We want to try putting up and rearranging small timber frames in the prefab hall without a gantry. Please design a timber-climbing robot: two battery-powered joint units that share a strut as their common limb, walk over the timber and carry more of it. Our own automation team will build two robots a year and look after them, so worn parts must come off with hand tools.

The struts are spruce, 50 x 50 mm within 1 mm, with a 6 x 6 mm groove along the middle of two opposite faces. The loose ones are 650 mm long and weigh 1.1 kg a metre. Each unit grips one strut below and one above, and turns one against the other through a full circle. With the units up to 500 mm apart in an upright plane, a unit has to hold out its partner, the strut between them and one more strut; rate the turning joint for 21 N m. In a level plane the free gripper should carry 4.6 kg. Half a turn under load may take 40 s. Placing is never exact, so a gripper must take a strut lying 7 mm too far off or 2 mm too near. If the power fails, nothing may let go or drop.

Keep a unit under 3.5 kg and, with its grippers shut, within 190 mm across the strut and 170 mm along it, because frames get crowded. We already charge 11.1 V lithium packs, so stay with those. It should work 6.8 hours on a charge, moving for about a third of that time. The hall is dry with some wood dust. Our cameras follow 8 mm reflective balls and need four on each turning body, and the central computer talks to the robot by radio.

## Design

**What the timber and the reach ask for**

1. **Two load cases.** Upright, with the units 500 mm apart, the turning joint holds (3.2 kg × 0.5 m + 0.72 kg × 0.25 m + 0.72 kg × 0.5 m) × 9.81 = 21.0 N m, the whole of the 21 N m asked for. With a partner at the full 3.5 kg it would hold (3.5 kg × 0.5 m + 0.72 kg × 0.25 m + 0.72 kg × 0.5 m) × 9.81 = 22.5 N m, so the joint is rated for that. Level, with 4.6 kg in the free gripper, its bearing sees a tilt of (3.2 × 0.5 + 4.6 × 0.5 + 0.72 × 0.25) × 9.81 = 40 N m. Gravity then puts no torque on the turning drive.

**Catching a strut that is not where it should be**

2. **Swinging jaws with sprung paddles.** A clamp that closes straight across cannot pull in a strut that lies 7 mm off. A separate motor on each jaw could, but four more servos add 4 × 155 g = 0.62 kg, and 3.2 kg becomes 3.8 kg. So each jaw swings on a shaft, and its paddle slides on two rails along the forearm. At 44° the tongues enter the grooves of a strut 8 mm off. The last 6.5° push the paddles 13 mm back along their rails and draw the strut home. Ramp fingers meet a strut that is too near and push the slides in first. Barbs reach 1.7 mm over ledges on the frame during the catch, and are idle once the jaw is shut.

3. **One worm closes both jaws.** It drives two 25-tooth wheels of module 0.9, and 34-tooth spur gears tie the two shafts together at the far end. At a fifth of its stall torque the servo gives 1.7 N m × 25 × 0.4 = 17 N m for the pair. Four springs averaging 17 N over 13 mm take 0.88 J in 0.113 rad, or 7.8 N m. The rest is for lifting and friction.

4. **No thrust bearing on the gripper worms.** The thrust is 17 N m / 11.25 mm = 1.5 kN, and the servo's own bearing takes it, far over its rating. Between the upper horn and the wheel tips there are 9.5 mm, and the hub takes 8 of them. A proper bearing would make the unit taller. But if the servo's gives way, the jaws let go, so each gripper worm needs one, its seat and the added height still to be worked out.

**Turning, and staying put without power**

5. **Worm, then spur pair.** The servo alone stalls at 8.4 N m. A 25:1 worm alone gives 17 N m, short of 22.5. A 26:40 spur pair behind it makes 38.5:1 and 1.7 × 38.5 × 0.4 = 26 N m before bearing losses. A plain spur train would be more efficient but would hold by its brake alone. This worm runs between two thrust bearings, so its servo carries torque only.

6. **Crossed-roller ring, 30 x 55 x 10 mm.** Two 5 mm ball bearings in the same height would stand 5 mm apart and take 40 N m / 5 mm = 8 kN each. One crossed-roller ring takes the tilt on its full diameter, and its hollow hub leaves room for the wiring.

**Arms and frame**

7. **Links in 3 mm 7075.** The upright 22.5 N m acts across links 114 mm apart: 197 N, shared by two jaws, at 105 mm from the shaft, is 10.4 N m. Closing adds 4.25 N m. At the root holes the section modulus is about 62 mm³, so 14.6 N m gives 235 MPa. 6061 yields near 275 MPa and leaves too little; 7075 yields near 500. Notches and fatigue are not in this sum and must be worked out.

8. **Arm shafts of 6 mm in hardened 42CrMo4.** Half a jaw's torque crosses to the gear end. On the 4.5 mm square that is 4250 / (0.208 × 4.5³) = 224 MPa in shear. The upright load's 10.4 N m is in neither this figure nor the wheel teeth's 290 MPa; how shafts and teeth share it has still to be calculated. Three yokes and a bridged lug tie each pair of shafts together at both ends.

9. **Plates round the servos.** The servos are 40.2 mm wide and are screwed to 6 mm plates between side walls 43 mm apart. The lower walls are 3 mm 6061. The upper ones are 4 mm 7075, because they carry the worm's thrust round a corner.

10. **Printed nylon where wood is touched.** Paddles, seat and covers have tongues, hooks and ramps that would take many set-ups to mill. The near unit's lower jaws have paddle and carrier in one piece.

**Power and signals through a joint that keeps turning**

11. A three-wire bus serves all three servos. It crosses the joint in a six-way slip ring with its 2 A ways paired, so 4 A, behind a 3 A fuse. The two lower servos drive in turn and draw about 1.7 A together. The 3.5 Ah pack stands behind the board. Each body carries four marker balls, and the lower patterns differ so that the cameras can tell the units apart.

**Making two robots a year**

- Links, side plates and servo plates: routed from sheet. Holes and countersinks come from one side; edge threads are cut in a jig.
- Yokes, bases, drive block and ring parts: milled from 6061, with paired bearing seats bored in one set-up.
- Hubs and worms: turned. The worm threads are induction-hardened and polished.
- Worm wheels: hobbed phosphor bronze, the part meant to wear. Main gear and pinion: hobbed and case-hardened 16MnCr5.
- Paddles, carriers, liners, seat, covers and holder: powder-printed PA12, with metal inserts where screws are undone. No moulds at this number.
- Bought: Dynamixel MX-106T servos, bearings, bushes, size 9 plastic-lined rails and carriages, slip ring, battery, radio, markers and screws.

**Putting it together**

1. Build the gearbox with worm, shim, cap, slip ring, wheel and pinion.
2. Lay gearbox, servos, yoke, bearing lug and tie bar against the left lower wall, then close with the right one.
3. Build the slewing ring with hub, main gear and upper base. Lower it over the slip ring and screw its tabs to the walls.
4. Add the upper servo between its walls, then holder, board and pack. Slide the strut seat on from the front.
5. For each jaw in turn, lay its wheel on the worm, pass the shaft through and add the gear, the second of a pair timed to the first.
6. Slide that finished jaw on, set its root dowels and screw it down before starting the next.

For service a jaw comes off with eight M2 screws, and a screw in each root dowel jacks it out. That frees its bronze wheel. The pack is held by a strap.

**Check against the brief**

- 21 N m turning: rated for 22.5 N m, and the drive gives 26 N m. The slewing wheel's teeth must first be made stronger; tooth life and the jaws' hold are then to be tested at 22.5 N m.
- 4.6 kg in a level plane: **missed**. The carriages take over twice their rated moment by estimate. Across a 50 mm foot the tilt also pulls one jaw with 40 / 0.05 = 0.8 kN, and the slanted rails turn this into several times the 8.5 N m that a jaw closes with. I would not release this load before the jaws are strengthened: each shut paddle needs a sprung, power-opened latch to the frame that takes the pull past rails and wheels on any strut from 49 to 51 mm, its size still to be worked out.
- Half a turn in 40 s: met at 11.1 V, where about 195°/s at the servo under load gives 180 × 38.5 / 195 = 36 s. On a nearly empty pack it is to be tested: 40 s needs 173°/s, which the servo loses below about 10.1 V, so the control must call for a charge before that.
- Strut 7 mm too far off or 2 mm too near: drawn for 8 and 3 mm, to be tested.
- Struts within 1 mm: to be tested. A 51 mm strut may stop a lower jaw about 1.6° short, and a 49 mm one may need peak torque. At that 25 N m the wheel teeth would see 290 × 25 / 17 = 426 MPa, more than the bronze should bear, so the paddles' wedge must be reshaped first.
- Holding without power: **missed** until the gripper worms have thrust bearings and the slewing worm a brake. The lead angle is 4.8° against a friction angle of 5.7° at 0.10, so it locks at rest. Creep under vibration is to be tested. Overhead that is too thin a margin: the slewing worm needs a power-released brake of at least 22.5 / 38.5 = 0.58 N m, which costs weight and current. Its size and place are still to be worked out.
- Under 3.5 kg: 3.2 kg by estimate as drawn, to be weighed with the added parts.
- 190 x 170 mm: met as drawn, 165 x 154 mm with strips, markers and strap; latches, brake and gear covers have still to fit.
- 11.1 V: met. 6.8 h: not shown, as the currents are estimates and the margin is 7%; to be tested. With a tenth kept back, 0.9 × 3.5 Ah / (⅔ × 0.35 A + ⅓ × 0.6 A) = 7.3 h, where a 3.2 Ah pack would stop at 6.6 h. Brake and latches may add only 0.9 × 3.5 / 6.8 - 0.433 = 0.03 A to the mean; beyond that the pack must grow with them. Walking without a pause gives about 5 h.
- Full circle and markers: met, with ±180° over a slip ring and four 8 mm balls on each body. Radio: a Bluetooth module in each unit; its reach across the hall is to be tested.
- Wood dust: to be tested. The gears run open in grease, which holds dust, so they need covers, not drawn yet.
- Hand tools: met for jaws, gripper wheels and pack; missed for the slewing wheel, which is bonded to its shaft. A fixing that hand tools undo must replace the bond and hold the pinion endways too, and its play be measured.

Other weak spots: the gripper wheels' tooth roots see about 290 MPa by estimate, so they are wearing parts; only the latches will keep a jaw shut if one breaks. By the same estimate the slewing wheel's see about 330 MPa at 22.5 N m, and no brake on the worm holds the load if one breaks: a stronger wheel must be found before release. The turning joint has about 0.6° of play, or 5 mm at 500 mm, which the cameras must correct. The lower arm shafts may bow about 0.3 mm toward spur gears 0.7 mm away. There is no stop button on the body: a stop goes by radio or by the main switch. Each unit needs one that cuts the servos of both; as no wire joins the two, that takes a radio link whose loss also cuts them.

**What the model still lacks**

The model that follows has no thrust bearings on the gripper worms, no paddle latches, no slewing brake, no slewing wheel that is strong enough and that hand tools free, no reshaped paddle wedge, no gear covers and no stop buttons. All of them hold up its release. Their weight and room must go back into the 3.5 kg and the 190 x 170 mm. Their weight takes the upright load past 21 N m, but up to 3.5 kg a unit it stays within the turning joint's 22.5 N m.

design.py (build123d, millimetres) builds the pieces and their assembly, and ends with product, the parts list, where each made piece names the folder of its shop programs. Its other words: bodies: what moves as one, the first standing still; joins: how the copies of a body hold; joints: a tree, each at 0 in the pose drawn; stops: copies that meet at the end of a range; couples: gears, screws, belts and cables; springs: their two ends; cables: drawn only; order: each copy with the way it comes from, and how far; show: about six seconds of the product at work; stands: false if it is held, hung or bolted down; mounted: what a wall, door or bench holds; yearly: how many are made in a year; spec: the ratings, loads, sizes and flows of such a product; drives: what moves each axis; tools: tool points with their payload. Part 1 of 3:

FILE: design.py
"""Timber-climbing construction robot: two joint units on a carried strut, the far one standing on a fixed strut.

A unit's own frame has z on the slewing axis, zero in the middle of the ring, and y along the strut, worm end toward -y.
A jaw's frame has its origin on the arm shaft, x (u) along the inner link and z (v) along the outer link.
A servo's frame has its origin on the horn's face, z out of the horn and y toward the tail.
"""

from collections import defaultdict
from functools import cache
from math import acos, atan, atan2, cos, degrees, pi, radians, sin, sqrt, tan

from build123d import *


# ---------------------------------------------------------------- struts and pose
STRUT, STRUT_EDGE, GROOVE = 50, 1.5, 6
STRUT_Z = 123  # centre of a gripped strut, from the unit's mid-plane
SEAT_Z, MID_Z = STRUT_Z - STRUT / 2, STRUT_Z + STRUT / 2
SPACING = 320  # between the two units
LINK_LENGTH, LINK_NOSE = 650, 212  # the carried strut, and its overhang past the near unit
BASE_LENGTH, BASE_TAIL = 1000, 250  # the fixed strut, and its overhang behind the far unit
BED_SCREWS, BED_HOLE, BED_SINK = (-290, -190, 450), 4.5, 8  # holes for the bed's screws, from the strut's middle
FAR_TURN, NEAR_TURN = 12, 4  # each lower body against the carried strut
CLOSED, HOOKED, AJAR, OPEN, WIDEST = 50.5, 44, 25, -11.5, -18  # inner link against the mid-plane: strut drawn in, barb over its catch, paddle clear, open
LIFT = 8  # a strut that lies so far off is taken at HOOKED, and is drawn in by CLOSED
STRUT_PLAY = 0.8  # half the strut's tolerance of 1 mm, and the print's

# ---------------------------------------------------------------- screws
PITCH = {2: 0.4, 2.5: 0.45, 3: 0.5, 4: 0.7}
CLEAR = {2: 2.4, 2.5: 2.9, 3: 3.4, 4: 4.5}
CAP_HEAD = {2.5: 4.5, 3: 5.5, 4: 7}
KEY = {2: 1.3, 2.5: 1.5, 3: 2, 4: 3}
SUNK_HEAD = 2.24  # ISO 10642, times the thread

# ---------------------------------------------------------------- jaws
SHAFT_X, SHAFT_Z, SHAFT_D = 17, 18, 6
SHAFT_K5, SEAT_N7, SLIP = 0.005, 0.01, 0.025  # a bearing's fits, and a shaft's play in wheel and bush
SQUARE, SQUARE_L = 4, 5.5  # DIN 79 square on the slewing worm
ARM_SQUARE, SQUARE_R, COLLAR_D, COLLAR_L = 4.5, 0.5, 7, 1.5  # an arm shaft's DIN 79 squares, their shoulders' radius, and the bearing's collar
ROOT_DOWEL_L, ROOT_SEAT, ROOT_JACK = 4, 1.5, 2.5  # the dowel that centres a link on its wheel or gear, its depth there, and its thread
LEAD_IN, RIM_CHAMFER = 0.3, 0.5
FORK_LEAD, MILLED_PLAY, PRINTED_PLAY = 0.8, 0.1, 0.2  # a fork's lead-in, and its play on each side
SLEEVE = (3.1, 4, 5.8)  # the elbow's hollow dowels: bore, outside, length
LINK_W, LINK_T = 15, 3
ELBOW, FOREARM = 90, 57
BAR_Y, LINER_T = 50, 2.5  # half length of the crossbar
OUTER_Y = BAR_Y + LINER_T
INNER_Y = OUTER_Y + LINK_T
FACE_Y = INNER_Y + LINK_T
ROOT_HOLES = [(u, v) for u in (-4.7, 4.7) for v in (-4.7, 4.7)]
ELBOW_HOLES = [(ELBOW - 2.4, -2.4), (ELBOW + 2.4, 2.4)]
LINER_HOLES = [(24, -4), (24, 4)]
RAIL_HOLES = [(ELBOW, 24), (ELBOW, 44)]
LINER_START, BAR_TOP = 19, 6
CAP_W, CAP_T, CAP_PINS = 14, 2, (-47, -42.5, 42.5, 47)  # the bright strip on the crossbar
CAP_NOTCH_Y, CAP_NOTCH_W, BAR_RECESS = 35, 9, 1.5
RAIL_W, RAIL_H, RAIL_SEAT = 9, 6.3, 2.5  # igus drylin T, size 9, on M3 screws
CARRIAGE_W, CARRIAGE_L, CARRIAGE_BODY, CARRIAGE_Y = 20, 29, 19, BAR_Y - 10
CARRIAGE_PLAY, CARRIAGE_FLOAT, CARRIAGE_THREAD = 0.04, 0.4, 5.5
CARRIAGE_V, SLIDE_OUT, SLIDE_IN = 29, 13, 2  # the carriage on a gripped strut, and its travel to either stop
CARRIAGE_HOLES = [(ELBOW + u, CARRIAGE_V + v) for u in (-7.5, 7.5) for v in (-6.5, 6.5)]
STOP_OUT, STOP_IN = CARRIAGE_V + CARRIAGE_L / 2 + SLIDE_OUT, CARRIAGE_V - CARRIAGE_L / 2 - SLIDE_IN
CHEEK_Y, CHEEK_U = CARRIAGE_Y - 3, 77.5
SPRING_U, SPRING_Y, SPRING_FOOT, SPRING_CUP = 88.5, 32, 10, 39
SPRING_D, SPRING_WIRE, SPRING_COILS, SPRING_FREE = 9, 0.8, 16, 72  # 14 N open, 20 N shut
SPIGOT_D, SPIGOT_L, GUIDE_L = 6.8, 3, 23  # the spring's peg on the crossbar and its guide on the cheek
PADDLE_Y, PADDLE_BACK, PADDLE_TOP = 40, 31, MID_Z - 1
LOWER_PADDLE_TOP = MID_Z - 3  # so that it swings clear of the bed under a strut
RELIEF = 1  # a paddle's face falls back by this angle beyond the tongue, so that a thin strut is still drawn home
LOWER_FINGER_Y, UPPER_FINGER_Y, FINGER_W, FINGER_ROOM = 4.9, 25, 9, 0.7  # the ramp fingers' middles, their width, and the room beside them
CARRIER_Y, CARRIER_BACK = 24, 43
PIVOT = (38, 120)  # x and z of the cheek screws on a gripped strut
KEY_X, KEY_Z, KEY_H = PADDLE_BACK + 3, (112, 131), 2.5  # the key that clocks a cheek in the carrier
PADDLE_HOLES = [(y, z) for y in (-12, 12) for z in (109, 131)]
PADDLE_SEAT = PADDLE_BACK + 6  # under the heads of the paddle screws

# ---------------------------------------------------------------- gearing
WHEEL_TEETH, WHEEL_SHIFT = 25, 0.4  # the worm wheels' profile shift, in modules, thickens their teeth at the root
BACKLASH, TURN_BACKLASH, SPUR_BACKLASH = 0.12, 0.04, 0.03  # off each tooth: the sprung grippers, the slewing wheel, the slewing spur gears
GRIP_MODULE = 0.9
GRIP_WORM = 2 * SHAFT_X - GRIP_MODULE * (WHEEL_TEETH + 2 * WHEEL_SHIFT)  # the worm's pitch diameter
WHEEL_W = 6.5
WORM_Y = -(INNER_Y - WHEEL_W / 2)
SYNC_MODULE, SYNC_TEETH, SYNC_TIP = 1, 34, 35.4  # topped, so that the upper and lower pairs pass
TURN_MODULE, TURN_WORM, TURN_WHEEL_W = 1, 12, 8
SPUR_MODULE, PINION_TEETH, MAIN_TEETH, SPUR_W, SPUR_Z = 0.9, 26, 40, 6, -27.7  # the lower arm shafts have room to bow over them
PINION_X = (TURN_WORM + TURN_MODULE * (WHEEL_TEETH + 2 * WHEEL_SHIFT)) / 2
PINION_Y = -sqrt((SPUR_MODULE * (PINION_TEETH + MAIN_TEETH) / 2) ** 2 - PINION_X**2)
TURN_Z = -41  # the slewing worm's axis
JOURNAL_TOP, JOURNAL_FOOT, PINION_HEX, PINION_FILLET, RUN = 10, 6, 8, 0.5, 0.03
SHANK_D, SHANK_END, PIN_D, HUB_D, FLANGE_T = 7, 2.8, 2.5, 15, 3
PIN_Z = 34.8  # a gripper worm's cross pin, from the mid-plane
GRIP_THREAD = (6.8, 25.8)  # from the cross pin
TURN_THREAD, TURN_JOURNAL = 5.5, 6  # the slewing worm: half its thread's length, and its journals
COUPLING_D, COUPLING_L, COUPLING_PLAY = 12, 8, 0.1

# ---------------------------------------------------------------- servo (Dynamixel MX-106) and its plates
SERVO_W, SERVO_NOSE, SERVO_TAIL = 40.2, 13, 52
SERVO_FACE, SERVO_STEP, SERVO_BODY = 2.5, 6, 30
SERVO_RAISED, SERVO_RAISED_END, SERVO_WAIST = 28, 40, 35
SERVO_BACK = SERVO_FACE + 2 * SERVO_STEP + SERVO_BODY
SERVO_HOLES = [(x, y) for x in (-17.3, 17.3) for y in (-4, 40)]
HORN_D, HORN_T, HORN_PCD, HORN_BOSS, HORN_BOSS_H = 28, 4, 22, 10, 2
PLUG_Y, SERVO_MID, CABLE_NOTCH = 40, (SERVO_FACE + SERVO_BACK) / 2, 26
PLATE_CROSS, SHORT_CROSS, EDGE_THREAD = (-9.5, 10, 34, 44.5), (10, 19.5, 34), 8.4  # tapped holes in a servo plate's edges
PLATE_NOSE, SHORT_NOSE, PLATE_TAIL, SHORT_TAIL = -12.5, -9, 47.5, 42.7
UPPER_HORN, LOWER_HORN = 40, -48.5
TURN_HORN = 1.5  # the slewing servo stands upright in the rear half of the lower frame
FRONT_MID, BACK_MID = SERVO_FACE + SERVO_STEP / 2, SERVO_BACK - SERVO_STEP / 2  # the plates' middles behind the horn

# ---------------------------------------------------------------- frames
FRAME_X, LOWER_T, UPPER_T, CATCH_T = 21.5, 3, 4, 2.5
LOWER_TOP, LOWER_FOOT, LOWER_FRONT, LOWER_REAR = -26, -93.5, -45.5, 46.5
CATCH_H = 7
CATCH_Z = LOWER_HORN - BACK_MID
TIE_Y = 43
SIDE_THREAD, YOKE_THREAD, GEAR_THREAD, HUB_THREAD = 6.7, 6, 8, 10  # depths of blind threads
CATCH_THROUGH = (WORM_Y + PLATE_CROSS[1], WORM_Y + PLATE_CROSS[2], TIE_Y)
CATCH_TAPPED = (-28, -3, 21, 31)
FINGER_WAY = -88.8  # the top of the ramp finger's notch in a side plate, behind the catch strip
SPARE_D, LOWER_SPARE, UPPER_SPARE = 2, [(-24.5, -53.5), (7, -40), (43, -49), (43, -60), (43, -70)], [(-28, 45.5), (-28, 39.5), (-67, 55)]  # the side plates' spare holes
LUG_T, LUG_D, LUG_FOOT_W, LUG_FRONT, LUG_REAR, LUG_HOLES = 5, 17, 7, -37.5, 40, (-29, -35)
FRONT_T, BRIDGE = 7, (-21.5, -31.5)  # the yokes beside the worm wheels
LUG_BRIDGE = (BRIDGE[0], -27.5)  # ties the lower gear-end bearings together, between the lower base and the slewing servo
ARM_BEARING, ARM_BUSH = (6, 13, 5, 15), (6, 8, 8, 12)  # F686 at the gears, a flanged bush at the wheels: bore, outside, width, flange
BEARING_FLANGE, END_PLAY = 1, 0.2  # wheel and gear are pushed back by this play while the jaw's fork slides over them
TAB_HOLES, TAB_Z, TAB_T, TAB_Y = (-7.5, 0, 7.5), -29.5, 4.9, 11.3
TAB_X = FRAME_X + LOWER_T + MILLED_PLAY
POSTS, POST_L = [(-1, -24), (-1, 24), (1, 24)], 4  # side and y of the lower base's posts on the side plates
BLOCK_FRONT, BLOCK_REAR, BLOCK_TOP, BLOCK_FOOT, BLOCK_BOSS = -37.3, -11.7, -28, -50.2, 16
BLOCK_HOLES = {-1: [(-25.7, -31), (-25.7, -46.5)], 1: [(-34.3, -31.5), (-34.3, -47.7)]}
WHEEL_SLOT, SLOT_FLOOR = TURN_WHEEL_W + 0.4, 7.6
BUSH_TOP, BUSH_SMALL = (JOURNAL_TOP, 12, 8), (JOURNAL_FOOT, 8, 4)  # bore, outside, length
BUSH_SUNK = 0.5  # the pinion's upper bush lies below the block's top, clear of the journal's fillet
THRUST, THRUST_PLAY, THRUST_RECESS = (6, 12, 4.5), 0.01, 1.2  # F6-12M: bore, outside, height
SHIM = 0.3  # chosen from 0.1 to 0.5 and lapped, to leave the slewing worm 0.02 of end play
TUNNEL_D, WORM_CAP_T = 14.6, 4
WORM_CAP_HOLES = [(-11, -35.5), (-11, -46.2), (7.5, -32)]
DOWEL, DOWEL_D, DOWEL_L, DOWEL_IN, DOWEL_BOSS = (-5.5, -24.5), 6, 16, 4.5, 10  # ties the drive block to the lower base
GUIDE_SCREW, GUIDE_T = (-3.5, -31), 2.5
COVER_HOLE = (-41.5, -72)
UPPER_TOP, UPPER_FRONT, END_T = 85, -72.5, 6
SILL_R = 5  # the upper side plate's corner behind the inner link, which carries the worm's thrust
END_HOLES = (46, 71, 81.5)
SADDLE_HOLES = [(12, 24.3), (-7, 30), (-15, 30), (-27, 30.5)]
SADDLE_FOOT, SADDLE_WEB, SADDLE_DECK, SADDLE_TOP, SADDLE_STEP = 9.5, 13.3, 27, 34, -2.5
SHAFT_WAY = 7.4  # slots that the arm shafts pass through
SADDLE_WELL, SADDLE_POCKET_FLOOR = 23.6, SADDLE_FOOT + 3
YOKE_HOLES = {-1: [(-7, 21), (0, 15), (7, 21)], 1: [(-4.2, 20), (4.2, 20)]}  # front and rear

# ---------------------------------------------------------------- slewing ring
RING_H, RING_ROOT, LOBE_CIRCLE, LOBE_R = 14, 32, 34, 7
ROLLER = (30, 55, 10)  # RB3010 crossed-roller ring
LIP_BORE, HUB_SHOULDER, HUB_STEM, HUB_PILOT = 49, 36, 27, 15
SLIP_WAY, PLUG_WAY = 13.5, 12.5  # the hub's bore round the slip ring, and above it, where a bus plug passes
GEAR_SEAT, GEAR_RECESS = 1.5, (29.5, 1.2)  # the hub's depth in the main gear, and the room for the servo's horn under it
BASE_TOP, BASE_FOOT, HUB_CAP_D = -12, -21, 61
BASE_BORE, PILOT_PLAY, M4_WELL = 34, 0.05, 8
BASE_SEAT, SADDLE_SEAT = -16.7, 16  # under the heads of the M4 screws
HUB_CIRCLE, GEAR_CIRCLE = 11, 10.5
HUB_PINS, HUB_PIN_D, HUB_PIN_L = [(0, -10), (0, 10)], 3, 20  # they carry the slewing torque from the hub to the upper base
SLIP_D, SLIP_L, SLIP_Z, ROTOR_NOSE = 12.4, 19.5, -23.5, 3

# ---------------------------------------------------------------- electrics and covers
BOARD_W, BOARD_H, BOARD_T, BOARD_Y, BOARD_Z = 62, 56, 1.6, 22, 56  # y of its back, z of its middle
BOARD_HOLES = [(x, y) for x in (-26.5, 26.5) for y in (-24, 24)]
PACK_PORT, RADIO_PORT, SENSOR_PORT = (BOARD_W / 2, -0.5), (-BOARD_W / 2, -13.5), (-BOARD_W / 2, 4)  # mouths of the board's edge sockets
SERVO_PORT, RING_PORT = (-12, -13.2), (0, -13.2)  # its upright bus sockets
HOLDER_X, HOLDER_FRONT, HOLDER_REAR, HOLDER_HOLE = 30, 26, 46, (32, 24.3)
PACK, PACK_Y, PACK_Z = (52, 40.5, 40.5), 28, 44
STRAP_Z, STRAP_W = 50, 10
RADIO, RADIO_Y, RADIO_Z = (35, 14, 5), 38, 36.5
LEDGE_X, LEDGE_Z, SKIRT_T = 33, 87, 3
MARKER_D, MARKER_ARM, MARKER_T, MARKER_ARM_T = 8, 9, 5, 7
UPPER_COVER_Y, LOWER_COVER_Y = UPPER_FRONT - MARKER_T - 0.1, -73
UPPER_MARKERS = [(-58, 75), (-49, 42), (30, 74), (59, 74)]
NEAR_MARKERS = [(-39, -55), (-59, -63), (-40, -72), (38, -75)]  # the cameras tell the units apart by these
FAR_MARKERS = [(-58, -61), (-39, -62), (52, -59), (36, -76)]

UP, DOWN = (Align.CENTER, Align.CENTER, Align.MIN), (Align.CENTER, Align.CENTER, Align.MAX)
X, Y, Z = Vector(1, 0, 0), Vector(0, 1, 0), Vector(0, 0, 1)
SIDES = (-1, 1)


# ================================================================ features
def spot(point, way):
    """A place on a face, its z pointing out of the face."""
    return Plane(point, z_dir=way).location


def on_x(x, points, way=None):
    return [spot((x, y, z), X * (way or (1 if x > 0 else -1))) for y, z in points]


def on_y(y, points, way):
    return [spot((x, y, z), Y * way) for x, z in points]


def on_z(z, points, way):
    return [spot((x, y, z), Z * way) for x, y in points]


def circle_of(radius, count, start=0):
    return [(radius * cos(radians(start + k * 360 / count)), radius * sin(radians(start + k * 360 / count))) for k in range(count)]


def across(y):
    """The sketch plane (x, z) at y; it extrudes toward -y."""
    return Plane.XZ.offset(-y)


def block(x0, x1, y0, y1, z0, z1, mode=Mode.ADD):
    with Locations(((x0 + x1) / 2, (y0 + y1) / 2, (z0 + z1) / 2)):
        Box(abs(x1 - x0), abs(y1 - y0), abs(z1 - z0), mode=mode)


def bore(places, d, depth):
    with Locations(*places):
        Cylinder(d / 2, depth, align=DOWN, mode=Mode.SUBTRACT)


def tap(places, d, depth):
    """A blind thread, its core drilled three pitches deeper."""
    bore(places, d, depth)
    bore(places, d - PITCH[d], depth + 3 * PITCH[d])


def countersink(places, d, depth):
    bore(places, CLEAR[d], depth)
    with Locations(*places):
        Cone(d / 2, d * SUNK_HEAD / 2, d * (SUNK_HEAD - 1) / 2, align=DOWN, mode=Mode.SUBTRACT)


def outline(points, radius=0):
    """A polygon's face. A point may carry a corner radius of its own."""
    corners = [Vector(p[0], p[1]) for p in points]
    if sum(a.cross(b).Z for a, b in zip(corners, corners[1:] + corners[:1])) < 0:
        corners.reverse()
    with BuildSketch(mode=Mode.PRIVATE) as shape:
        Polygon(*corners, align=None)
        for p in points:
            if r := p[2] if len(p) > 2 else radius:
                fillet(shape.vertices().sort_by_distance((p[0], p[1], 0))[0], r)
    return shape.sketch


def turned(profile, mode=Mode.ADD):
    """Revolves (radius, z) points about z."""
    revolve(Plane.XZ * outline(profile), Axis.Z, mode=mode)


def prism(points, y0, y1, mode=Mode.ADD):
    """Extrudes (x, z) points from y0 to y1."""
    extrude(across(max(y0, y1)) * outline(points), amount=abs(y1 - y0), dir=-Y, mode=mode)


def gear_face(module, teeth, backlash, tip=None, shift=0):
    """Involute teeth of 20 degrees, one of them centred on +x."""
    pitch = module * teeth / 2
    base, root, top = pitch * cos(radians(20)), pitch + (shift - 1.25) * module, tip / 2 if tip else pitch + (shift + 1) * module
    involute = lambda r: tan(acos(min(base / r, 1))) - acos(min(base / r, 1))
    thickness = module * (pi / 2 + 2 * shift * tan(radians(20))) - backlash
    half = lambda r: thickness / (2 * pitch) + involute(pitch) - involute(r)
    at = lambda r, a: Vector(r * cos(a), r * sin(a))
    radii = [root + (top - root) * k / 4 for k in range(5)]
    rim = []
    for k in range(teeth):
        a, step = 2 * pi * k / teeth, 2 * pi / teeth
        rim.append(Edge.make_spline([at(r, a - half(r)) for r in radii]))
        rim.append(Edge.make_three_point_arc(at(top, a - half(top)), at(top, a), at(top, a + half(top))))
        rim.append(Edge.make_spline([at(r, a + half(r)) for r in reversed(radii)]))
        rim.append(Edge.make_three_point_arc(at(root, a + half(root)), at(root, a + step / 2), at(root, a + step - half(root))))
    return Face(Wire(rim))


def lead_angle(module, worm):
    return degrees(atan(module / worm))


def wheel_tip(module):
    return module * (WHEEL_TEETH + 2 + 2 * WHEEL_SHIFT)


def wheel_rim(module, worm, width, backlash):
    """A worm wheel's right-handed teeth from z = 0; a tooth is centred on +x at half the width."""
    # Hobbed as a helical gear, without a throat; it is run in on its hardened worm until the flanks have bedded
    twist = degrees(width * tan(radians(lead_angle(module, worm))) / (module * WHEEL_TEETH / 2))
    teeth = gear_face(module, WHEEL_TEETH, backlash, shift=WHEEL_SHIFT)
    return Solid.extrude_linear_with_rotation(teeth.rotate(Axis.Z, -twist / 2), (0, 0, 0), (0, 0, width), twist)


def rim_bevel(tip, z, inward):
    """The lead-in on the ends of a gear's teeth at z, from its face to just outside its tips."""
    return [(tip / 2 - RIM_CHAMFER, z), (tip / 2 + 0.1, z + inward * (RIM_CHAMFER + 0.1))]


def bevel_rim(tip, z, inward):
    turned([*rim_bevel(tip, z, inward), (tip / 2 + 0.1, z)], Mode.SUBTRACT)


def mouth(places, d, size):
    """A lead-in round holes of diameter d."""
    with Locations(*places):
        Cone(d / 2, d / 2 + size, size, align=DOWN, mode=Mode.SUBTRACT)


def groove_width(module, height):
    """A worm's groove at a height over its pitch line."""
    return pi * module / 2 + 2 * height * tan(radians(20))


def worm_grooves(module, worm, span, middle):
    """One right-handed turn for each lead over the span; the groove passes +x at z = middle."""
    lead, low, high = pi * module, -1.25 * module, 1.2 * module
    section = Plane.XZ * outline([(worm / 2 + h, s * groove_width(module, h) / 2) for h, s in ((low, -1), (high, -1), (high, 1), (low, 1))])
    turn = Solid.sweep(section.face(), Wire([Edge.make_helix(lead, lead, worm / 2)]), is_frenet=True)
    return [Pos(0, 0, middle + k * lead) * turn for k in range(-9, 9) if span[0] - 1.4 * lead < middle + k * lead < span[1] + 0.4 * lead]


# ================================================================ struts
def strut(length):
    with BuildPart() as part:
        with BuildSketch(Plane.XZ):
            RectangleRounded(STRUT, STRUT, STRUT_EDGE)
            with Locations(*[(side * STRUT / 2, 0) for side in SIDES]):
                Rectangle(2 * GROOVE, GROOVE, mode=Mode.SUBTRACT)
        extrude(amount=length / 2, both=True)
    return part.part


def make_carried_strut():
    return strut(LINK_LENGTH)


BED_HOLES = on_z(STRUT / 2, [(0, y) for y in BED_SCREWS], 1)


def make_fixed_strut():
    with BuildPart() as part:
        add(strut(BASE_LENGTH))
        bore(BED_HOLES, BED_HOLE, STRUT)
        with Locations(*BED_HOLES):
            Cone(BED_HOLE / 2, BED_SINK / 2, (BED_SINK - BED_HOLE) / 2, align=DOWN, mode=Mode.SUBTRACT)
    return part.part


# ================================================================ jaws
HALF = LINK_W / 2
KNEE = [(ELBOW, -HALF), (ELBOW + HALF, 0)]  # the elbow's bevel, which carries the bright strip
CAP_PLACE = Plane((ELBOW + HALF / 2, 0, -HALF / 2), x_dir=Y, z_dir=X - Z).location


def jaw_frame(side, angle):
    """A jaw of the upper gripper; the lower gripper is the same, turned over."""
    c, s = cos(radians(angle)), sin(radians(angle))
    return Plane((side * SHAFT_X, 0, SHAFT_Z), x_dir=(side * c, 0, s), z_dir=(-side * s, 0, c)).location


GRIPPING = jaw_frame(1, CLOSED).inverse()  # paddles are drawn as they stand on the strut


def to_jaw(x, z):
    point = (GRIPPING * Pos(x, 0, z)).position
    return point.X, point.Z


def make_inner_link_left():
    with BuildPart() as link:
        prism([(-HALF, -HALF), *KNEE, (ELBOW + HALF, HALF), (-HALF, HALF)], 0, LINK_T)
        bore(on_y(LINK_T, [(0, 0)], 1), SHAFT_D, LINK_T)
        countersink(on_y(LINK_T, ROOT_HOLES, 1), 2, LINK_T)
        bore(on_y(LINK_T, LINER_HOLES, 1), 2.5, LINK_T)
        bore(on_y(LINK_T, ELBOW_HOLES, 1), SLEEVE[1], LINK_T)
    return link.part


def mirrored(piece):
    with BuildPart() as other:
        add(piece)
        mirror(about=Plane.XZ, mode=Mode.REPLACE)
    return other.part


def make_inner_link_right():
    return mirrored(make_inner_link_left())


def make_outer_link():
    with BuildPart() as link:
        prism([(ELBOW - HALF, -HALF), *KNEE, (ELBOW + HALF, FOREARM), (ELBOW - HALF, FOREARM)], -LINK_T / 2, LINK_T / 2)
        bore(on_y(LINK_T / 2, ELBOW_HOLES, 1), SLEEVE[1], LINK_T)
        bore(on_y(LINK_T / 2, RAIL_HOLES, 1), 3, LINK_T)
    return link.part


def make_elbow_sleeve():
    """A hollow dowel round each elbow screw; it carries the moment from link to link."""
    inside, outside, length = SLEEVE
    with BuildPart() as sleeve:
        Cylinder((outside - SLIP) / 2, length, align=UP)
        bore(on_z(length, [(0, 0)], 1), inside, length)
    return sleeve.part


ROOT_DOWEL = [((SHAFT_D - SLIP) / 2 - LEAD_IN, 0), ((SHAFT_D - SLIP) / 2, LEAD_IN), ((SHAFT_D - SLIP) / 2, ROOT_DOWEL_L)]


def make_root_dowel():
    """Centres a link on its wheel or gear; a screw in its thread jacks it out."""
    with BuildPart() as dowel:
        turned([(ROOT_JACK / 2, 0), *ROOT_DOWEL, (ROOT_JACK / 2, ROOT_DOWEL_L)])
    return dowel.part


def make_liner_left():
    """The black inside of an arm: it stiffens the inner link, beds the rail and stops the carriage."""
    inside, outside, end = ELBOW - HALF, ELBOW + HALF, STOP_OUT + 3
    with BuildPart() as liner:
        prism([(LINER_START, -HALF), *KNEE, (outside, end), (ELBOW - 1, end), (inside, FOREARM), (inside, HALF), (LINER_START, HALF)], BAR_Y, OUTER_Y)
        block(LINER_START, inside - 0.3, OUTER_Y, INNER_Y, -HALF, HALF)
        block(ELBOW - 1, outside, BAR_Y - 6, BAR_Y, STOP_OUT, end)
        bore(on_y(INNER_Y, LINER_HOLES, 1), CLEAR[2.5], INNER_Y - BAR_Y)
        bore(on_y(OUTER_Y, ELBOW_HOLES + RAIL_HOLES, 1), CLEAR[3], LINER_T)
    return liner.part


def make_liner_right():
    return mirrored(make_liner_left())


def make_crossbar():
    with BuildPart() as bar:
        prism([(ELBOW - HALF, -HALF), *KNEE, (ELBOW + HALF, BAR_TOP), (ELBOW - HALF, BAR_TOP)], -BAR_Y, BAR_Y)
        with Locations(*[(SPRING_U, side * SPRING_Y, BAR_TOP) for side in SIDES]):
            Cylinder(SPRING_D / 2 + 1, SPRING_FOOT - BAR_TOP, align=UP)
            Cylinder(SPIGOT_D / 2, SPRING_FOOT - BAR_TOP + SPIGOT_L, align=UP)
        for side in SIDES:
            block(ELBOW - 6, ELBOW + 6, side * (CARRIAGE_Y + 0.4), side * (BAR_Y - RAIL_H - 0.4), BAR_TOP, STOP_IN)
            bore(on_y(side * BAR_Y, ELBOW_HOLES, side), 4, 8.5)
        with Locations(*[CAP_PLACE * Pos(side * CAP_NOTCH_Y, 0, 0) for side in SIDES]):
            Box(CAP_NOTCH_W, 2 * CAP_W, BAR_RECESS, align=DOWN, mode=Mode.SUBTRACT)
        bore([CAP_PLACE * Pos(x, 0, 0) for x in CAP_PINS], 2.7, 4.5)  # filled with the strip's glue
    return bar.part


def make_crossbar_strip():
    with BuildPart() as strip:
        with BuildSketch():
            Rectangle(2 * BAR_Y - 0.4, CAP_W)
            with Locations(*[(side * CAP_NOTCH_Y, CAP_W / 2) for side in SIDES]):
                SlotOverall(21, CAP_NOTCH_W, rotation=90, mode=Mode.SUBTRACT)
        extrude(amount=CAP_T)
        bore(on_z(CAP_T, [(x, 0) for x in CAP_PINS], 1), 2, CAP_T)
    return strip.part


def make_cheek_left():
    """Joins a carriage to the paddle's carrier, and seats the spring."""
    top, outside = CARRIAGE_V - 12, ELBOW + 11.5
    tip, heel = to_jaw(PADDLE_BACK, 133), to_jaw(PADDLE_BACK, 108)
    trough = SPRING_Y - SPRING_D / 2 - 1
    with BuildPart() as cheek:
        prism([(CHEEK_U, top), (outside, top), (outside, SPRING_CUP), tip, heel, (CHEEK_U, SPRING_CUP + 3)], CHEEK_Y, CARRIAGE_Y)
        prism([to_jaw(x, z) for x, z in zip((PADDLE_BACK, KEY_X, KEY_X, PADDLE_BACK), sorted(KEY_Z * 2))], CHEEK_Y - KEY_H, CHEEK_Y)
        chamfer(cheek.edges().group_by(Axis.Y)[0], RIM_CHAMFER)
        block(CHEEK_U, CHEEK_U + 2.4, trough, CHEEK_Y, top, SPRING_CUP)
        block(CHEEK_U, SPRING_U + 5.5, trough, CHEEK_Y, SPRING_CUP, SPRING_CUP + 3)
        with Locations((SPRING_U, SPRING_Y, SPRING_CUP)):
            Cylinder(SPIGOT_D / 2, GUIDE_L, align=DOWN)
        countersink(on_y(CHEEK_Y, CARRIAGE_HOLES, -1), 2, 3)
        bore(on_y(CARRIAGE_Y, [to_jaw(*PIVOT)], 1), CLEAR[3], 3)
    return cheek.part


def make_cheek_right():
    return mirrored(make_cheek_left())


def cheek_seats():
    """For each cheek, its screw's insert and the pocket for its key."""
    for side in SIDES:
        bore(on_y(side * CHEEK_Y, [PIVOT], side), 4, 7)
        block(PADDLE_BACK, KEY_X + PRINTED_PLAY, side * (CHEEK_Y - KEY_H - PRINTED_PLAY), side * CHEEK_Y, KEY_Z[0] - PRINTED_PLAY / 2, KEY_Z[1] + PRINTED_PLAY / 2, Mode.SUBTRACT)


def wing(top):
    """The part of a carrier that reaches past the spring cups to the cheeks."""
    return [(PADDLE_BACK, 106), (33.5, 106), (CARRIER_BACK, 117.5), (CARRIER_BACK, 123), (PADDLE_BACK, top)]


def make_carrier():
    with BuildPart() as carrier:
        prism([(PADDLE_BACK, SEAT_Z), (CARRIER_BACK, SEAT_Z), (CARRIER_BACK, PADDLE_TOP - 2, 2), (PADDLE_BACK, PADDLE_TOP - 2)], -CARRIER_Y, CARRIER_Y)
        prism(wing(PADDLE_TOP - 4), -CHEEK_Y, CHEEK_Y)
        with BuildSketch(Plane.YZ.offset(PADDLE_SEAT)):
            with Locations(*[(y, 120) for y in {y for y, _ in PADDLE_HOLES}]):
                SlotOverall(33, 9.5, rotation=90)
        extrude(amount=CARRIER_BACK - PADDLE_SEAT, mode=Mode.SUBTRACT)
        bore(on_x(PADDLE_SEAT, PADDLE_HOLES), CLEAR[3], PADDLE_SEAT - PADDLE_BACK)
        cheek_seats()
    return carrier.part


FACE, GROOVE_WALL = STRUT / 2, STRUT_Z - GROOVE / 2
CATCH_X, CATCH_TOP = FRAME_X + LOWER_T + CATCH_T, -LOWER_FOOT - CATCH_H
BARB, BARB_ROOM = 1.7, 0.4  # how far a barb reaches over its catch, and how far above the catch it swings in
TONGUE = [(FACE, GROOVE_WALL + 5.5), (FACE - 3.8, GROOVE_WALL + 5.3), (FACE - 5.7, GROOVE_WALL + 3.2), (FACE - 3.8, GROOVE_WALL + 0.6), (FACE, GROOVE_WALL)]
# The shelf lies on the strut's rounded edge, and with the tongue it wedges the wood between edge and groove.
SHELF = [(FACE, SEAT_Z + 0.15), (FACE - 4, SEAT_Z - 0.4)]
# A ramp finger meets a near strut's edge first, and pushes the slide in until the tongue is level with the groove.
# So a jaw takes a strut from LIFT off its place to 3 mm too near
RAMP_KNEE = (13.5, 92.8)
LOWER_FINGER = [SHELF[1], RAMP_KNEE, (8.5, 85, 0.5), (9.6, 84.3, 0.5), (14.6, 88.9), (SHELF[1][0], -LOWER_FOOT)]
UPPER_FINGER_PLAY = 0.6  # an upper finger must not wedge a thick strut before it is drawn home
UPPER_FINGER = [(FACE, SEAT_Z + 2), *[(x, z - UPPER_FINGER_PLAY) for x, z in (*SHELF, RAMP_KNEE)], (9.8, 87, 0.5), (11, 86.4, 0.5), (20, 89.5), (LEDGE_X, 93)]
FINGER_SLOT_X = 8  # the seat's slots let an upper finger swing out even if its slide sticks


def hooked(points):
    """Takes (x, z) points of a paddle at HOOKED, its slide fully out, to where they lie at CLOSED."""
    swing = jaw_frame(1, CLOSED) * Pos(0, 0, -SLIDE_OUT) * jaw_frame(1, HOOKED).inverse()
    return [(*tuple((swing * Pos(p[0], 0, p[1])).position)[::2], *p[2:]) for p in points]


def hook(catch_x, catch_top, depth):
    """The wall beside a catch, the barb over it, and the hook's point."""
    wall, under = catch_x + STRUT_PLAY, catch_top - BARB_ROOM
    return hooked([(wall, catch_top + depth), (wall, under), (catch_x - BARB, under), (catch_x + 0.5, catch_top - 5.5, 0.8)])


def paddle_plate(top):
    """From the hook's back round the plate to the foot of the pointed tongue."""
    fall = (top - TONGUE[0][1]) * tan(radians(RELIEF))
    return [(39, SEAT_Z), (PADDLE_BACK, SEAT_Z), (PADDLE_BACK, top, 1.5), (FACE + fall, top, 1), *TONGUE]


def lower_jaw_face(top):
    """Plate, shelf, hook and finger; at CLOSED the frame's foot stands on the shelf."""
    foot, *barb = hook(CATCH_X, CATCH_TOP, CATCH_H + LIFT)
    (x0, z0), (x1, z1) = SHELF[1], RAMP_KNEE
    tip = [(SHAFT_X, z0 + (z1 - z0) * (SHAFT_X - x0) / (x1 - x0)), (SHAFT_X, -LOWER_FOOT)]
    prism([*paddle_plate(top), *SHELF, *tip, (foot[0], -LOWER_FOOT), *barb, (47.5, 89, 3), (44, 95)], -PADDLE_Y, PADDLE_Y)
    prism(LOWER_FINGER, LOWER_FINGER_Y - FINGER_W / 2, LOWER_FINGER_Y + FINGER_W / 2)


def make_upper_paddle():
    ear = [(PADDLE_Y, PADDLE_TOP - 11), (PADDLE_Y + 3, PADDLE_TOP - 5), (BAR_Y, PADDLE_TOP - 3), (BAR_Y, PADDLE_TOP - 0.5)]
    with BuildPart() as paddle:
        prism([*paddle_plate(PADDLE_TOP), (FACE, SEAT_Z + 1.4), *hook(LEDGE_X, LEDGE_Z, 9.5), (44, 88, 3), (CARRIER_BACK, 95)], -PADDLE_Y, PADDLE_Y)
        extrude(Plane.YZ.offset(FACE + 0.5) * outline(ear + [(-y, z) for y, z in reversed(ear)]), amount=3)
        for side in SIDES:
            prism(UPPER_FINGER, side * UPPER_FINGER_Y - FINGER_W / 2, side * UPPER_FINGER_Y + FINGER_W / 2)
        bore(on_x(PADDLE_BACK, PADDLE_HOLES), 4, PADDLE_BACK - FACE)
    return paddle.part


def make_lower_paddle():
    with BuildPart() as paddle:
        lower_jaw_face(LOWER_PADDLE_TOP)
        bore(on_x(PADDLE_BACK, PADDLE_HOLES), 4, PADDLE_BACK - FACE)
    return paddle.part


def make_mirrored_lower_paddle():
    return mirrored(make_lower_paddle())


def make_plain_paddle():
    """Lower paddle and carrier in one piece."""
    top, waist = PADDLE_TOP - 7, SPRING_Y - SPRING_D / 2 - 1.5
    with BuildPart() as paddle:
        lower_jaw_face(top)
        prism(wing(top - 1.5), -CHEEK_Y, CHEEK_Y)
        prism([(PADDLE_BACK + 1, 92), (45, 90), (CARRIER_BACK, 123), (PADDLE_BACK, 123)], -waist, waist)
        cheek_seats()
    return paddle.part


def make_mirrored_plain_paddle():
    return mirrored(make_plain_paddle())


def make_spring(length):
    with BuildPart() as spring:
        Cylinder(SPRING_D / 2, length, align=UP)
        Cylinder(SPRING_D / 2 - SPRING_WIRE, length, align=UP, mode=Mode.SUBTRACT)
    return spring.part


SPRING_SHUT = SPRING_CUP - SPRING_FOOT
SPRING_OPEN = SPRING_SHUT + SLIDE_OUT


def make_spring_of_shut_jaw():
    """All jaws have the same spring; it is listed at both of its fitted lengths."""
    return make_spring(SPRING_SHUT)


def make_spring_of_open_jaw():
    return make_spring(SPRING_OPEN)


# ================================================================ gripper drive
SHAFT_HALF, SHAFT_CHAMFER = INNER_Y - ROOT_SEAT - END_PLAY, 0.4
SHAFT_SEAT = (LUG_REAR + BEARING_FLANGE, LUG_REAR + LUG_T + BEARING_FLANGE)
SHAFT_ROUND = (LUG_FRONT - FRONT_T - BEARING_FLANGE, SHAFT_SEAT[1])  # the squares begin here
ARM_SEAT = ARM_BEARING[1] - SEAT_N7
WHEEL_L = INNER_Y + LUG_FRONT - FRONT_T - BEARING_FLANGE - END_PLAY
SYNC_L = INNER_Y - LUG_REAR - LUG_T - BEARING_FLANGE - END_PLAY
SHAFT_R = (SHAFT_D - SLIP) / 2
HUB_MOUTH = 1  # the cone that leads a shaft's square into its hub


def square_hole(size, length):
    block(-size / 2, size / 2, -size / 2, size / 2, 0, length, Mode.SUBTRACT)


def flats(size, z0, z1):
    """Mills a shaft square from z0 to z1."""
    with BuildSketch(Plane.XY.offset(z0), mode=Mode.PRIVATE) as waste:
        Circle(size)
        Rectangle(size, size, mode=Mode.SUBTRACT)
    extrude(waste.sketch, amount=z1 - z0, mode=Mode.SUBTRACT)


def make_arm_shaft():
    """Wheel and gear sit on the squares; the ball bearing is pressed onto the seat, up to the collar."""
    seat, collar, flat = (SHAFT_D + SHAFT_K5) / 2, SHAFT_SEAT[0] - COLLAR_L, (ARM_SQUARE - RUN) / 2
    middle = [(SHAFT_R, collar), (COLLAR_D / 2, collar), (COLLAR_D / 2, SHAFT_SEAT[0])]
    with BuildPart() as shaft:
        turned([*journal(2 * SHAFT_R, -SHAFT_HALF, 0)[:-1], *middle, *journal(2 * seat, SHAFT_HALF, SHAFT_SEAT[0])[::-1]])
        for side, shoulder in zip(SIDES, SHAFT_ROUND):
            waste = outline([(flat, shoulder, SQUARE_R), (SHAFT_D, shoulder), (SHAFT_D, side * INNER_Y), (flat, side * INNER_Y)])
            for angle in range(0, 360, 90):
                extrude(Rot(0, 0, angle) * (Plane.XZ * waste), amount=SHAFT_D, both=True, mode=Mode.SUBTRACT)
    return shaft.part


def arm_hub(length):
    """The hub of a wheel on an arm shaft; its nose bears on the bush's flange or the inner ring only."""
    return [(5, WHEEL_W), (5, length - 1), (4, length), (0, length)]


def arm_wheel(rim, tip, length):
    with BuildPart() as wheel:
        add(rim)
        bevel_rim(tip, 0, 1)
        turned([(0, WHEEL_W), *arm_hub(length)])
        square_hole(ARM_SQUARE, length)
        mouth(on_z(length, [(0, 0)], 1), ARM_SQUARE, HUB_MOUTH)
        bore(on_z(0, [(0, 0)], -1), SHAFT_D, ROOT_SEAT)
        bore(on_z(WHEEL_W, ROOT_HOLES, 1), 2, WHEEL_W)
    return wheel.part


def make_gripper_wheel():
    return arm_wheel(wheel_rim(GRIP_MODULE, GRIP_WORM, WHEEL_W, BACKLASH), wheel_tip(GRIP_MODULE), WHEEL_L)


def make_shaft_gear():
    return arm_wheel(Solid.extrude(gear_face(SYNC_MODULE, SYNC_TEETH, BACKLASH, SYNC_TIP), Z * WHEEL_W), SYNC_TIP, SYNC_L)


def worm_blank(module, worm, span):
    """Root, crest and root again, over the thread's span."""
    top, root = worm / 2 + module, worm / 2 - 1.25 * module - 0.1
    return [(root, span[0]), (top, span[0] + 1), (top, span[1] - 1), (root, span[1])]


def journal(d, end, shoulder):
    """From a chamfered end to a shoulder."""
    inward = SHAFT_CHAMFER * (1 if shoulder > end else -1)
    return [(0, end), (d / 2 - SHAFT_CHAMFER, end), (d / 2, end + inward), (d / 2, shoulder)]


TALL_PIN, SHORT_PIN = -LOWER_HORN - PIN_Z, UPPER_HORN - PIN_Z  # the cross pin over the horn
GRIP_MESH = PIN_Z - SHAFT_Z  # the wheel's axis, from the cross pin
GRIP_CREST = worm_blank(GRIP_MODULE, GRIP_WORM, GRIP_THREAD)
GRIP_BLANK = [*journal(SHANK_D - SLIP, -SHANK_END, SHANK_END), (GRIP_CREST[0][0], SHANK_END), *GRIP_CREST, (0, GRIP_THREAD[1])]
TURN_SPAN = (-TURN_THREAD, TURN_THREAD)  # the slewing worm's zero is level with its wheel's axis
TURN_TAIL, TURN_TIP = PINION_Y - TURN_HORN + HORN_BOSS_H + 1, PINION_Y - BLOCK_FRONT


def slewing_blank(d):
    """The slewing worm before its thread is cut, with journals of diameter d."""
    return [*journal(d, TURN_TAIL, -TURN_THREAD), *worm_blank(TURN_MODULE, TURN_WORM, TURN_SPAN), *journal(d, TURN_TIP, TURN_THREAD)[::-1]]


def make_gripper_worm():
    """Its shoulder hands the thrust to the hub, its cross pin only the torque."""
    with BuildPart() as worm:
        turned(GRIP_BLANK)
        for groove in worm_grooves(GRIP_MODULE, GRIP_WORM, GRIP_THREAD, GRIP_MESH):
            add(groove, mode=Mode.SUBTRACT, clean=False)
        bore([spot((SHANK_D, 0, 0), X)], PIN_D, 2 * SHANK_D)
    return worm.part


def make_slewing_worm():
    # Runs between two thrust bearings; the servo drives it by the square and takes none of its load
    with BuildPart() as worm:
        turned(slewing_blank(TURN_JOURNAL - SLIP))
        flats(SQUARE - COUPLING_PLAY, TURN_TAIL, TURN_TAIL + SQUARE_L)
        for groove in worm_grooves(TURN_MODULE, TURN_WORM, TURN_SPAN, 0):
            add(groove, mode=Mode.SUBTRACT, clean=False)
    return worm.part


HORN_TAPS = circle_of(HORN_PCD / 2, 8, 45)
HORN_HOLES = HORN_TAPS[::2]
HORN_RECESS = (HORN_BOSS + 0.05, HORN_BOSS_H + 0.2)


def hub_profile(d, end):
    """A flange for the horn, and a boss."""
    r = HORN_D / 2
    return [(r, 0), (r, FLANGE_T - 0.3), (r - 0.3, FLANGE_T), (d / 2, FLANGE_T), (d / 2, end - 0.3), (d / 2 - 0.3, end)]


def worm_hub(pin):
    r, end = SHANK_D / 2, pin + SHANK_END
    with BuildPart() as hub:
        turned([(r, 0), *hub_profile(HUB_D, end), (r + LEAD_IN, end), (r, end - LEAD_IN)])
        bore(on_z(0, [(0, 0)], -1), *HORN_RECESS)
        bore(on_z(FLANGE_T, HORN_TAPS, 1), CLEAR[2.5], FLANGE_T)
        bore([spot((HUB_D / 2, 0, pin), X)], PIN_D, HUB_D)
    return hub.part


def make_worm_coupling():
    # On the slewing servo's horn
    with BuildPart() as coupling:
        turned([(0, 0), *hub_profile(COUPLING_D, COUPLING_L), (0, COUPLING_L)])
        bore(on_z(0, [(0, 0)], -1), *HORN_RECESS)
        square_hole(SQUARE, COUPLING_L)
        countersink(on_z(FLANGE_T, HORN_HOLES, 1), 2.5, FLANGE_T)
    return coupling.part


def make_tall_worm_hub():
    return worm_hub(TALL_PIN)


def make_short_worm_hub():
    return worm_hub(SHORT_PIN)


def bearing_seats(places, d, depth):
    """Seats with a lead-in at both ends."""
    bore(places, d, depth)
    for end in (Pos(), Pos(0, 0, -depth) * Rot(180, 0, 0)):
        mouth([place * end for place in places], d, LEAD_IN)


LUG_TAPS = [place for side in SIDES for place in on_x(side * FRAME_X, [(LUG_T / 2, z) for z in LUG_HOLES])]
LUG_FILLET = 2.1
LUG_THREAD = LUG_FOOT_W + LUG_FILLET
LUG_FOOT = LUG_HOLES[1] - 3.5
SHAFT_PAIR = [(side * SHAFT_X, SHAFT_Z) for side in SIDES]


def twin_lug(thickness, bridge, seat):
    """Two eyes for the lower arm shafts, a foot on each side plate, and a bridge between them."""
    inside, (top, under) = FRAME_X - LUG_FOOT_W, bridge
    half = [(inside, under, LUG_FILLET), (inside, LUG_FOOT), (FRAME_X, LUG_FOOT), (FRAME_X, -SHAFT_Z), (inside, -SHAFT_Z), (inside, top)]
    with BuildPart() as lug:
        with BuildSketch(across(thickness)) as shape:
            add(outline(half + [(-p[0], *p[1:]) for p in reversed(half)]))
            with Locations(*[(x, -z) for x, z in SHAFT_PAIR]):
                Circle(LUG_D / 2)
            fillet(shape.vertices().filter_by(lambda v: -SHAFT_Z - LUG_D / 2 < v.Y < top + 1), LUG_FILLET)
        extrude(amount=thickness)
        bearing_seats(on_y(thickness, [(x, -z) for x, z in SHAFT_PAIR], 1), seat, thickness)
    return lug.part


def make_bearing_lug():
    """Carries the gear end of both lower arm shafts, and holds them together against the jaws and the gears."""
    with BuildPart() as lug:
        add(twin_lug(LUG_T, LUG_BRIDGE, ARM_SEAT))
        bore(LUG_TAPS, 2.5, LUG_THREAD)
    return lug.part


def lower_yoke_taps(height):
    return [place for side in SIDES for place in on_x(side * FRAME_X, [(FRONT_T / 2, height)])]


def make_lower_yoke():
    """Carries the wheel end of both lower arm shafts, and holds them together against the worm."""
    with BuildPart() as yoke:
        add(twin_lug(FRONT_T, BRIDGE, ARM_BUSH[1]))
        tap(lower_yoke_taps(LUG_HOLES[0]), 2.5, SIDE_THREAD)
        bore(lower_yoke_taps(LUG_HOLES[1]), 2.5, LUG_FOOT_W)
    return yoke.part


def upper_yoke(thickness, seat, screws):
    """Carries one end of both upper arm shafts."""
    with BuildPart() as yoke:
        with BuildSketch(across(thickness)):
            with Locations((0, SHAFT_Z)):
                SlotCenterToCenter(2 * SHAFT_X, LUG_D)
        extrude(amount=thickness)
        bearing_seats(on_y(thickness, SHAFT_PAIR, 1), seat, thickness)
        countersink(on_y(thickness, screws, 1), 3, thickness)
    return yoke.part


def make_front_yoke():
    return upper_yoke(FRONT_T, ARM_BUSH[1], YOKE_HOLES[-1])


def make_rear_yoke():
    return upper_yoke(LUG_T, ARM_SEAT, YOKE_HOLES[1])

# ================================================================ frames
def servo_plate(nose, tail, taps):
    """Lies round the raised middle of a servo's face, between two side plates."""
    gap, end = SERVO_RAISED / 2 + 0.2, SERVO_RAISED_END + 0.5
    cable_way = [(FRAME_X, CABLE_NOTCH - 4), (FRAME_X - 2, CABLE_NOTCH - 2, 3), (FRAME_X - 2, CABLE_NOTCH + 2, 3), (FRAME_X, CABLE_NOTCH + 4)]
    half = [(gap, end, 3), (gap, nose), (FRAME_X, nose), *cable_way, *tail]
    with BuildPart() as plate:
        extrude(outline(half + [(-p[0], *p[1:]) for p in reversed(half)]), amount=SERVO_STEP / 2, both=True)
        countersink(on_z(SERVO_STEP / 2, SERVO_HOLES, 1), 2.5, SERVO_STEP)
        for side in SIDES:
            tap(on_x(side * FRAME_X, [(y, 0) for y in taps]), 2.5, EDGE_THREAD)
    return plate.part


def make_servo_plate():
    return servo_plate(PLATE_NOSE, [(FRAME_X, PLATE_TAIL)], PLATE_CROSS)


def make_short_servo_plate():
    # The slewing servo's; it clears the tips of the lower base's screws and the ramp fingers
    return servo_plate(SHORT_NOSE, [(FRAME_X, SHORT_TAIL + 2), (SERVO_RAISED / 2 - 2, SHORT_TAIL, 3)], SHORT_CROSS)


def cross(y0, y1, z0, z1, bar=5.5):
    """The four windows that two diagonal bars leave of a rectangle."""
    y, z, a, b = (y0 + y1) / 2, (z0 + z1) / 2, (y1 - y0) / 2, (z1 - z0) / 2
    aside, above = bar / 2 * sqrt(a**2 + b**2) / b, bar / 2 * sqrt(a**2 + b**2) / a
    ends = [[(y, z + s * above), (y - a + aside, z + s * b), (y + a - aside, z + s * b)] for s in SIDES]
    return ends + [[(y + s * aside, z), (y + s * a, z - b + above), (y + s * a, z + b - above)] for s in SIDES]


REAR_CROSS, FRONT_CROSS = cross(11, 39.5, -86, -32), cross(-37.5, 3, -86, -58)
SMALL_CROSS = [[(3.5, -32.5), (-5.5, -40), (3.5, -48)], [(-9.5, -40), (0, -49), (-19, -49)], [(-13.5, -38), (-22, -29.5), (-22, -46.5)], [(-29.5, -30), (-36, -30), (-36, -49), (-29.5, -49)]]
FRONT_SLOTS = [(-35, 5), (-24.5, 4.5), (-14, 5), (-3.5, 5)]  # y, width
UPPER_CROSS = [[(-7, 79), (-7, 47), (-31.5, 63)], [(-15, 77.5), (-55, 77.5), (-35, 65.5)], [(-14, 49.5), (-56, 49.5), (-35, 60.5)], [(-63.5, 79), (-63.5, 47), (-38.5, 63)]]
WINDOW_R = 1.6

LOWER_SUNK = [(WORM_Y + y, LOWER_HORN - FRONT_MID) for y in PLATE_CROSS[1:]] + [(TURN_HORN + FRONT_MID, TURN_Z - y) for y in SHORT_CROSS]
LUG_SCREWS = [(y, z) for y in (LUG_FRONT - FRONT_T / 2, LUG_REAR + LUG_T / 2) for z in LUG_HOLES]


def lower_side(side, top_edge, windows):
    outside, front, rear = side * (FRAME_X + LOWER_T), *[LOWER_FINGER_Y + end * (FINGER_W / 2 + FINGER_ROOM) for end in SIDES]
    finger_way = [(rear, LOWER_FOOT), (rear, FINGER_WAY, WINDOW_R), (front, FINGER_WAY, WINDOW_R), (front, LOWER_FOOT)]
    with BuildPart() as plate:
        with BuildSketch(Plane.YZ.offset(side * FRAME_X)):
            add(outline([(LOWER_FRONT, LOWER_TOP), *top_edge, (LOWER_REAR, LOWER_TOP), (LOWER_REAR, LOWER_FOOT), *finger_way, (LOWER_FRONT, LOWER_FOOT)]))
            for window in windows:
                add(outline(window, WINDOW_R), mode=Mode.SUBTRACT)
        extrude(amount=side * LOWER_T)
        countersink(on_x(outside, LOWER_SUNK + [COVER_HOLE]), 2.5, LOWER_T)
        bore(on_x(outside, LUG_SCREWS + BLOCK_HOLES[side] + [(y, CATCH_Z) for y in CATCH_THROUGH]), CLEAR[2.5], LOWER_T)
        bore(on_x(outside, [(y, CATCH_Z) for y in CATCH_TAPPED]), 2.5, LOWER_T)
        bore(on_x(outside, [(y, TAB_Z) for y in TAB_HOLES]), 3, LOWER_T)
        bore(on_x(outside, LOWER_SPARE), SPARE_D, LOWER_T)
    return plate.part


def make_lattice_side_plate():
    return lower_side(-1, [], REAR_CROSS + SMALL_CROSS + FRONT_CROSS)


def make_slotted_side_plate():
    """The slewing wheel, its pinion and the drive block stand out through the notch."""
    front, rear, high, low = PINION_Y - 8.2, PINION_Y + 7.8, TURN_Z + WHEEL_SLOT / 2 + 0.3, TURN_Z - WHEEL_SLOT / 2 - 0.3
    ahead, behind = PINION_Y - 14.6, PINION_Y + 14.9
    notch = [(PINION_Y - 14.5, LOWER_TOP), (PINION_Y - 12.9, BLOCK_TOP - 0.3, WINDOW_R), (front, BLOCK_TOP - 0.3), (front, high), (ahead, high, WINDOW_R), (ahead, low, WINDOW_R),
             (front, low), (front, BLOCK_FOOT - 1, WINDOW_R), (rear, BLOCK_FOOT - 1, WINDOW_R), (rear, low), (behind, low, WINDOW_R), (behind, high + 2, 2), (PINION_Y + 12.6, high + 4.5), (PINION_Y + 12.6, LOWER_TOP)]
    slots = [[(y + s * w / 2, z, w / 2 - 0.05) for s, z in ((-1, -58), (1, -58), (1, -85), (-1, -85))] for y, w in FRONT_SLOTS]
    return lower_side(1, notch, REAR_CROSS + slots)


def make_catch_strip():
    """The ledge that a lower paddle's hook takes; x points outward."""
    with BuildPart() as strip:
        block(0, CATCH_T, LOWER_FRONT, LOWER_REAR, -CATCH_H / 2, CATCH_H / 2)
        countersink(on_x(CATCH_T, [(y, 0) for y in CATCH_THROUGH + CATCH_TAPPED]), 2.5, CATCH_T)
    return strip.part


def make_catch_strip_left():
    with BuildPart() as strip:
        add(make_catch_strip())
        mirror(about=Plane.YZ, mode=Mode.REPLACE)
    return strip.part


def make_tie_bar():
    with BuildPart() as bar:
        Box(2 * FRAME_X, SERVO_STEP, SERVO_STEP)
        for side in SIDES:
            tap(on_x(side * FRAME_X, [(0, 0)]), 2.5, SIDE_THREAD)
    return bar.part


THRUST_SEAT = TURN_THREAD + THRUST[2] + THRUST_PLAY  # from the wheel's axis to either thrust bearing's floor
TUNNEL_END, RECESS_D = PINION_Y - THRUST_SEAT + THRUST_RECESS, THRUST[1] + 0.05
WORM_AXIS = [(0, TURN_Z)]


def make_drive_block():
    # Holds the slewing worm and both bushes of the pinion
    neck, boss = BLOCK_HOLES[-1][0][0], BLOCK_BOSS / 2
    plan = [(-FRAME_X, neck + 2.5), (-FRAME_X, neck - 2.5), (-14.5, neck - 2.5, 3.2), (-12, BLOCK_FRONT, 2), (FRAME_X, BLOCK_FRONT), (FRAME_X, PINION_Y - boss), (PINION_X + boss, PINION_Y - boss, 3),
            (PINION_X + boss, PINION_Y + boss, boss), (PINION_X - boss, PINION_Y + boss, 3.2), (PINION_X - boss, BLOCK_REAR), (-14.5, BLOCK_REAR), (-14.5, neck + 2.5, 3.2)]
    with BuildPart() as holder:
        extrude(Plane.XY.offset(BLOCK_FOOT) * outline(plan), amount=BLOCK_TOP - BLOCK_FOOT)
        for x, y in ((SLOT_FLOOR, BLOCK_FRONT), (0, TUNNEL_END)):
            block(x, 30, y, 0, TURN_Z - WHEEL_SLOT / 2, TURN_Z + WHEEL_SLOT / 2, Mode.SUBTRACT)
        for d, end in ((TUNNEL_D, TUNNEL_END), (RECESS_D, TUNNEL_END - THRUST_RECESS), (BUSH_SMALL[1], BLOCK_FRONT)):
            bore(on_y(BLOCK_REAR, WORM_AXIS, 1), d, BLOCK_REAR - end)
        bore(on_z(BLOCK_TOP, [(PINION_X, PINION_Y)], 1), BUSH_TOP[1], BLOCK_TOP - TURN_Z)
        bore(on_z(BLOCK_FOOT, [(PINION_X, PINION_Y)], -1), BUSH_SMALL[1], TURN_Z - BLOCK_FOOT)
        bore(on_z(BLOCK_TOP, [DOWEL], 1), DOWEL_D - 0.02, DOWEL_IN)
        bore(on_z(BLOCK_TOP, [DOWEL], 1), DOWEL_D - 0.2, DOWEL_IN + 0.5)
        tap(on_y(BLOCK_REAR, WORM_CAP_HOLES, 1), 3, WORM_CAP_T + 1)
        for side in SIDES:
            tap(on_x(side * FRAME_X, BLOCK_HOLES[side]), 2.5, SIDE_THREAD)
    return holder.part


WORM_CAP_FACE, WORM_CAP_FLOOR = BLOCK_REAR + WORM_CAP_T, PINION_Y + THRUST_SEAT + SHIM
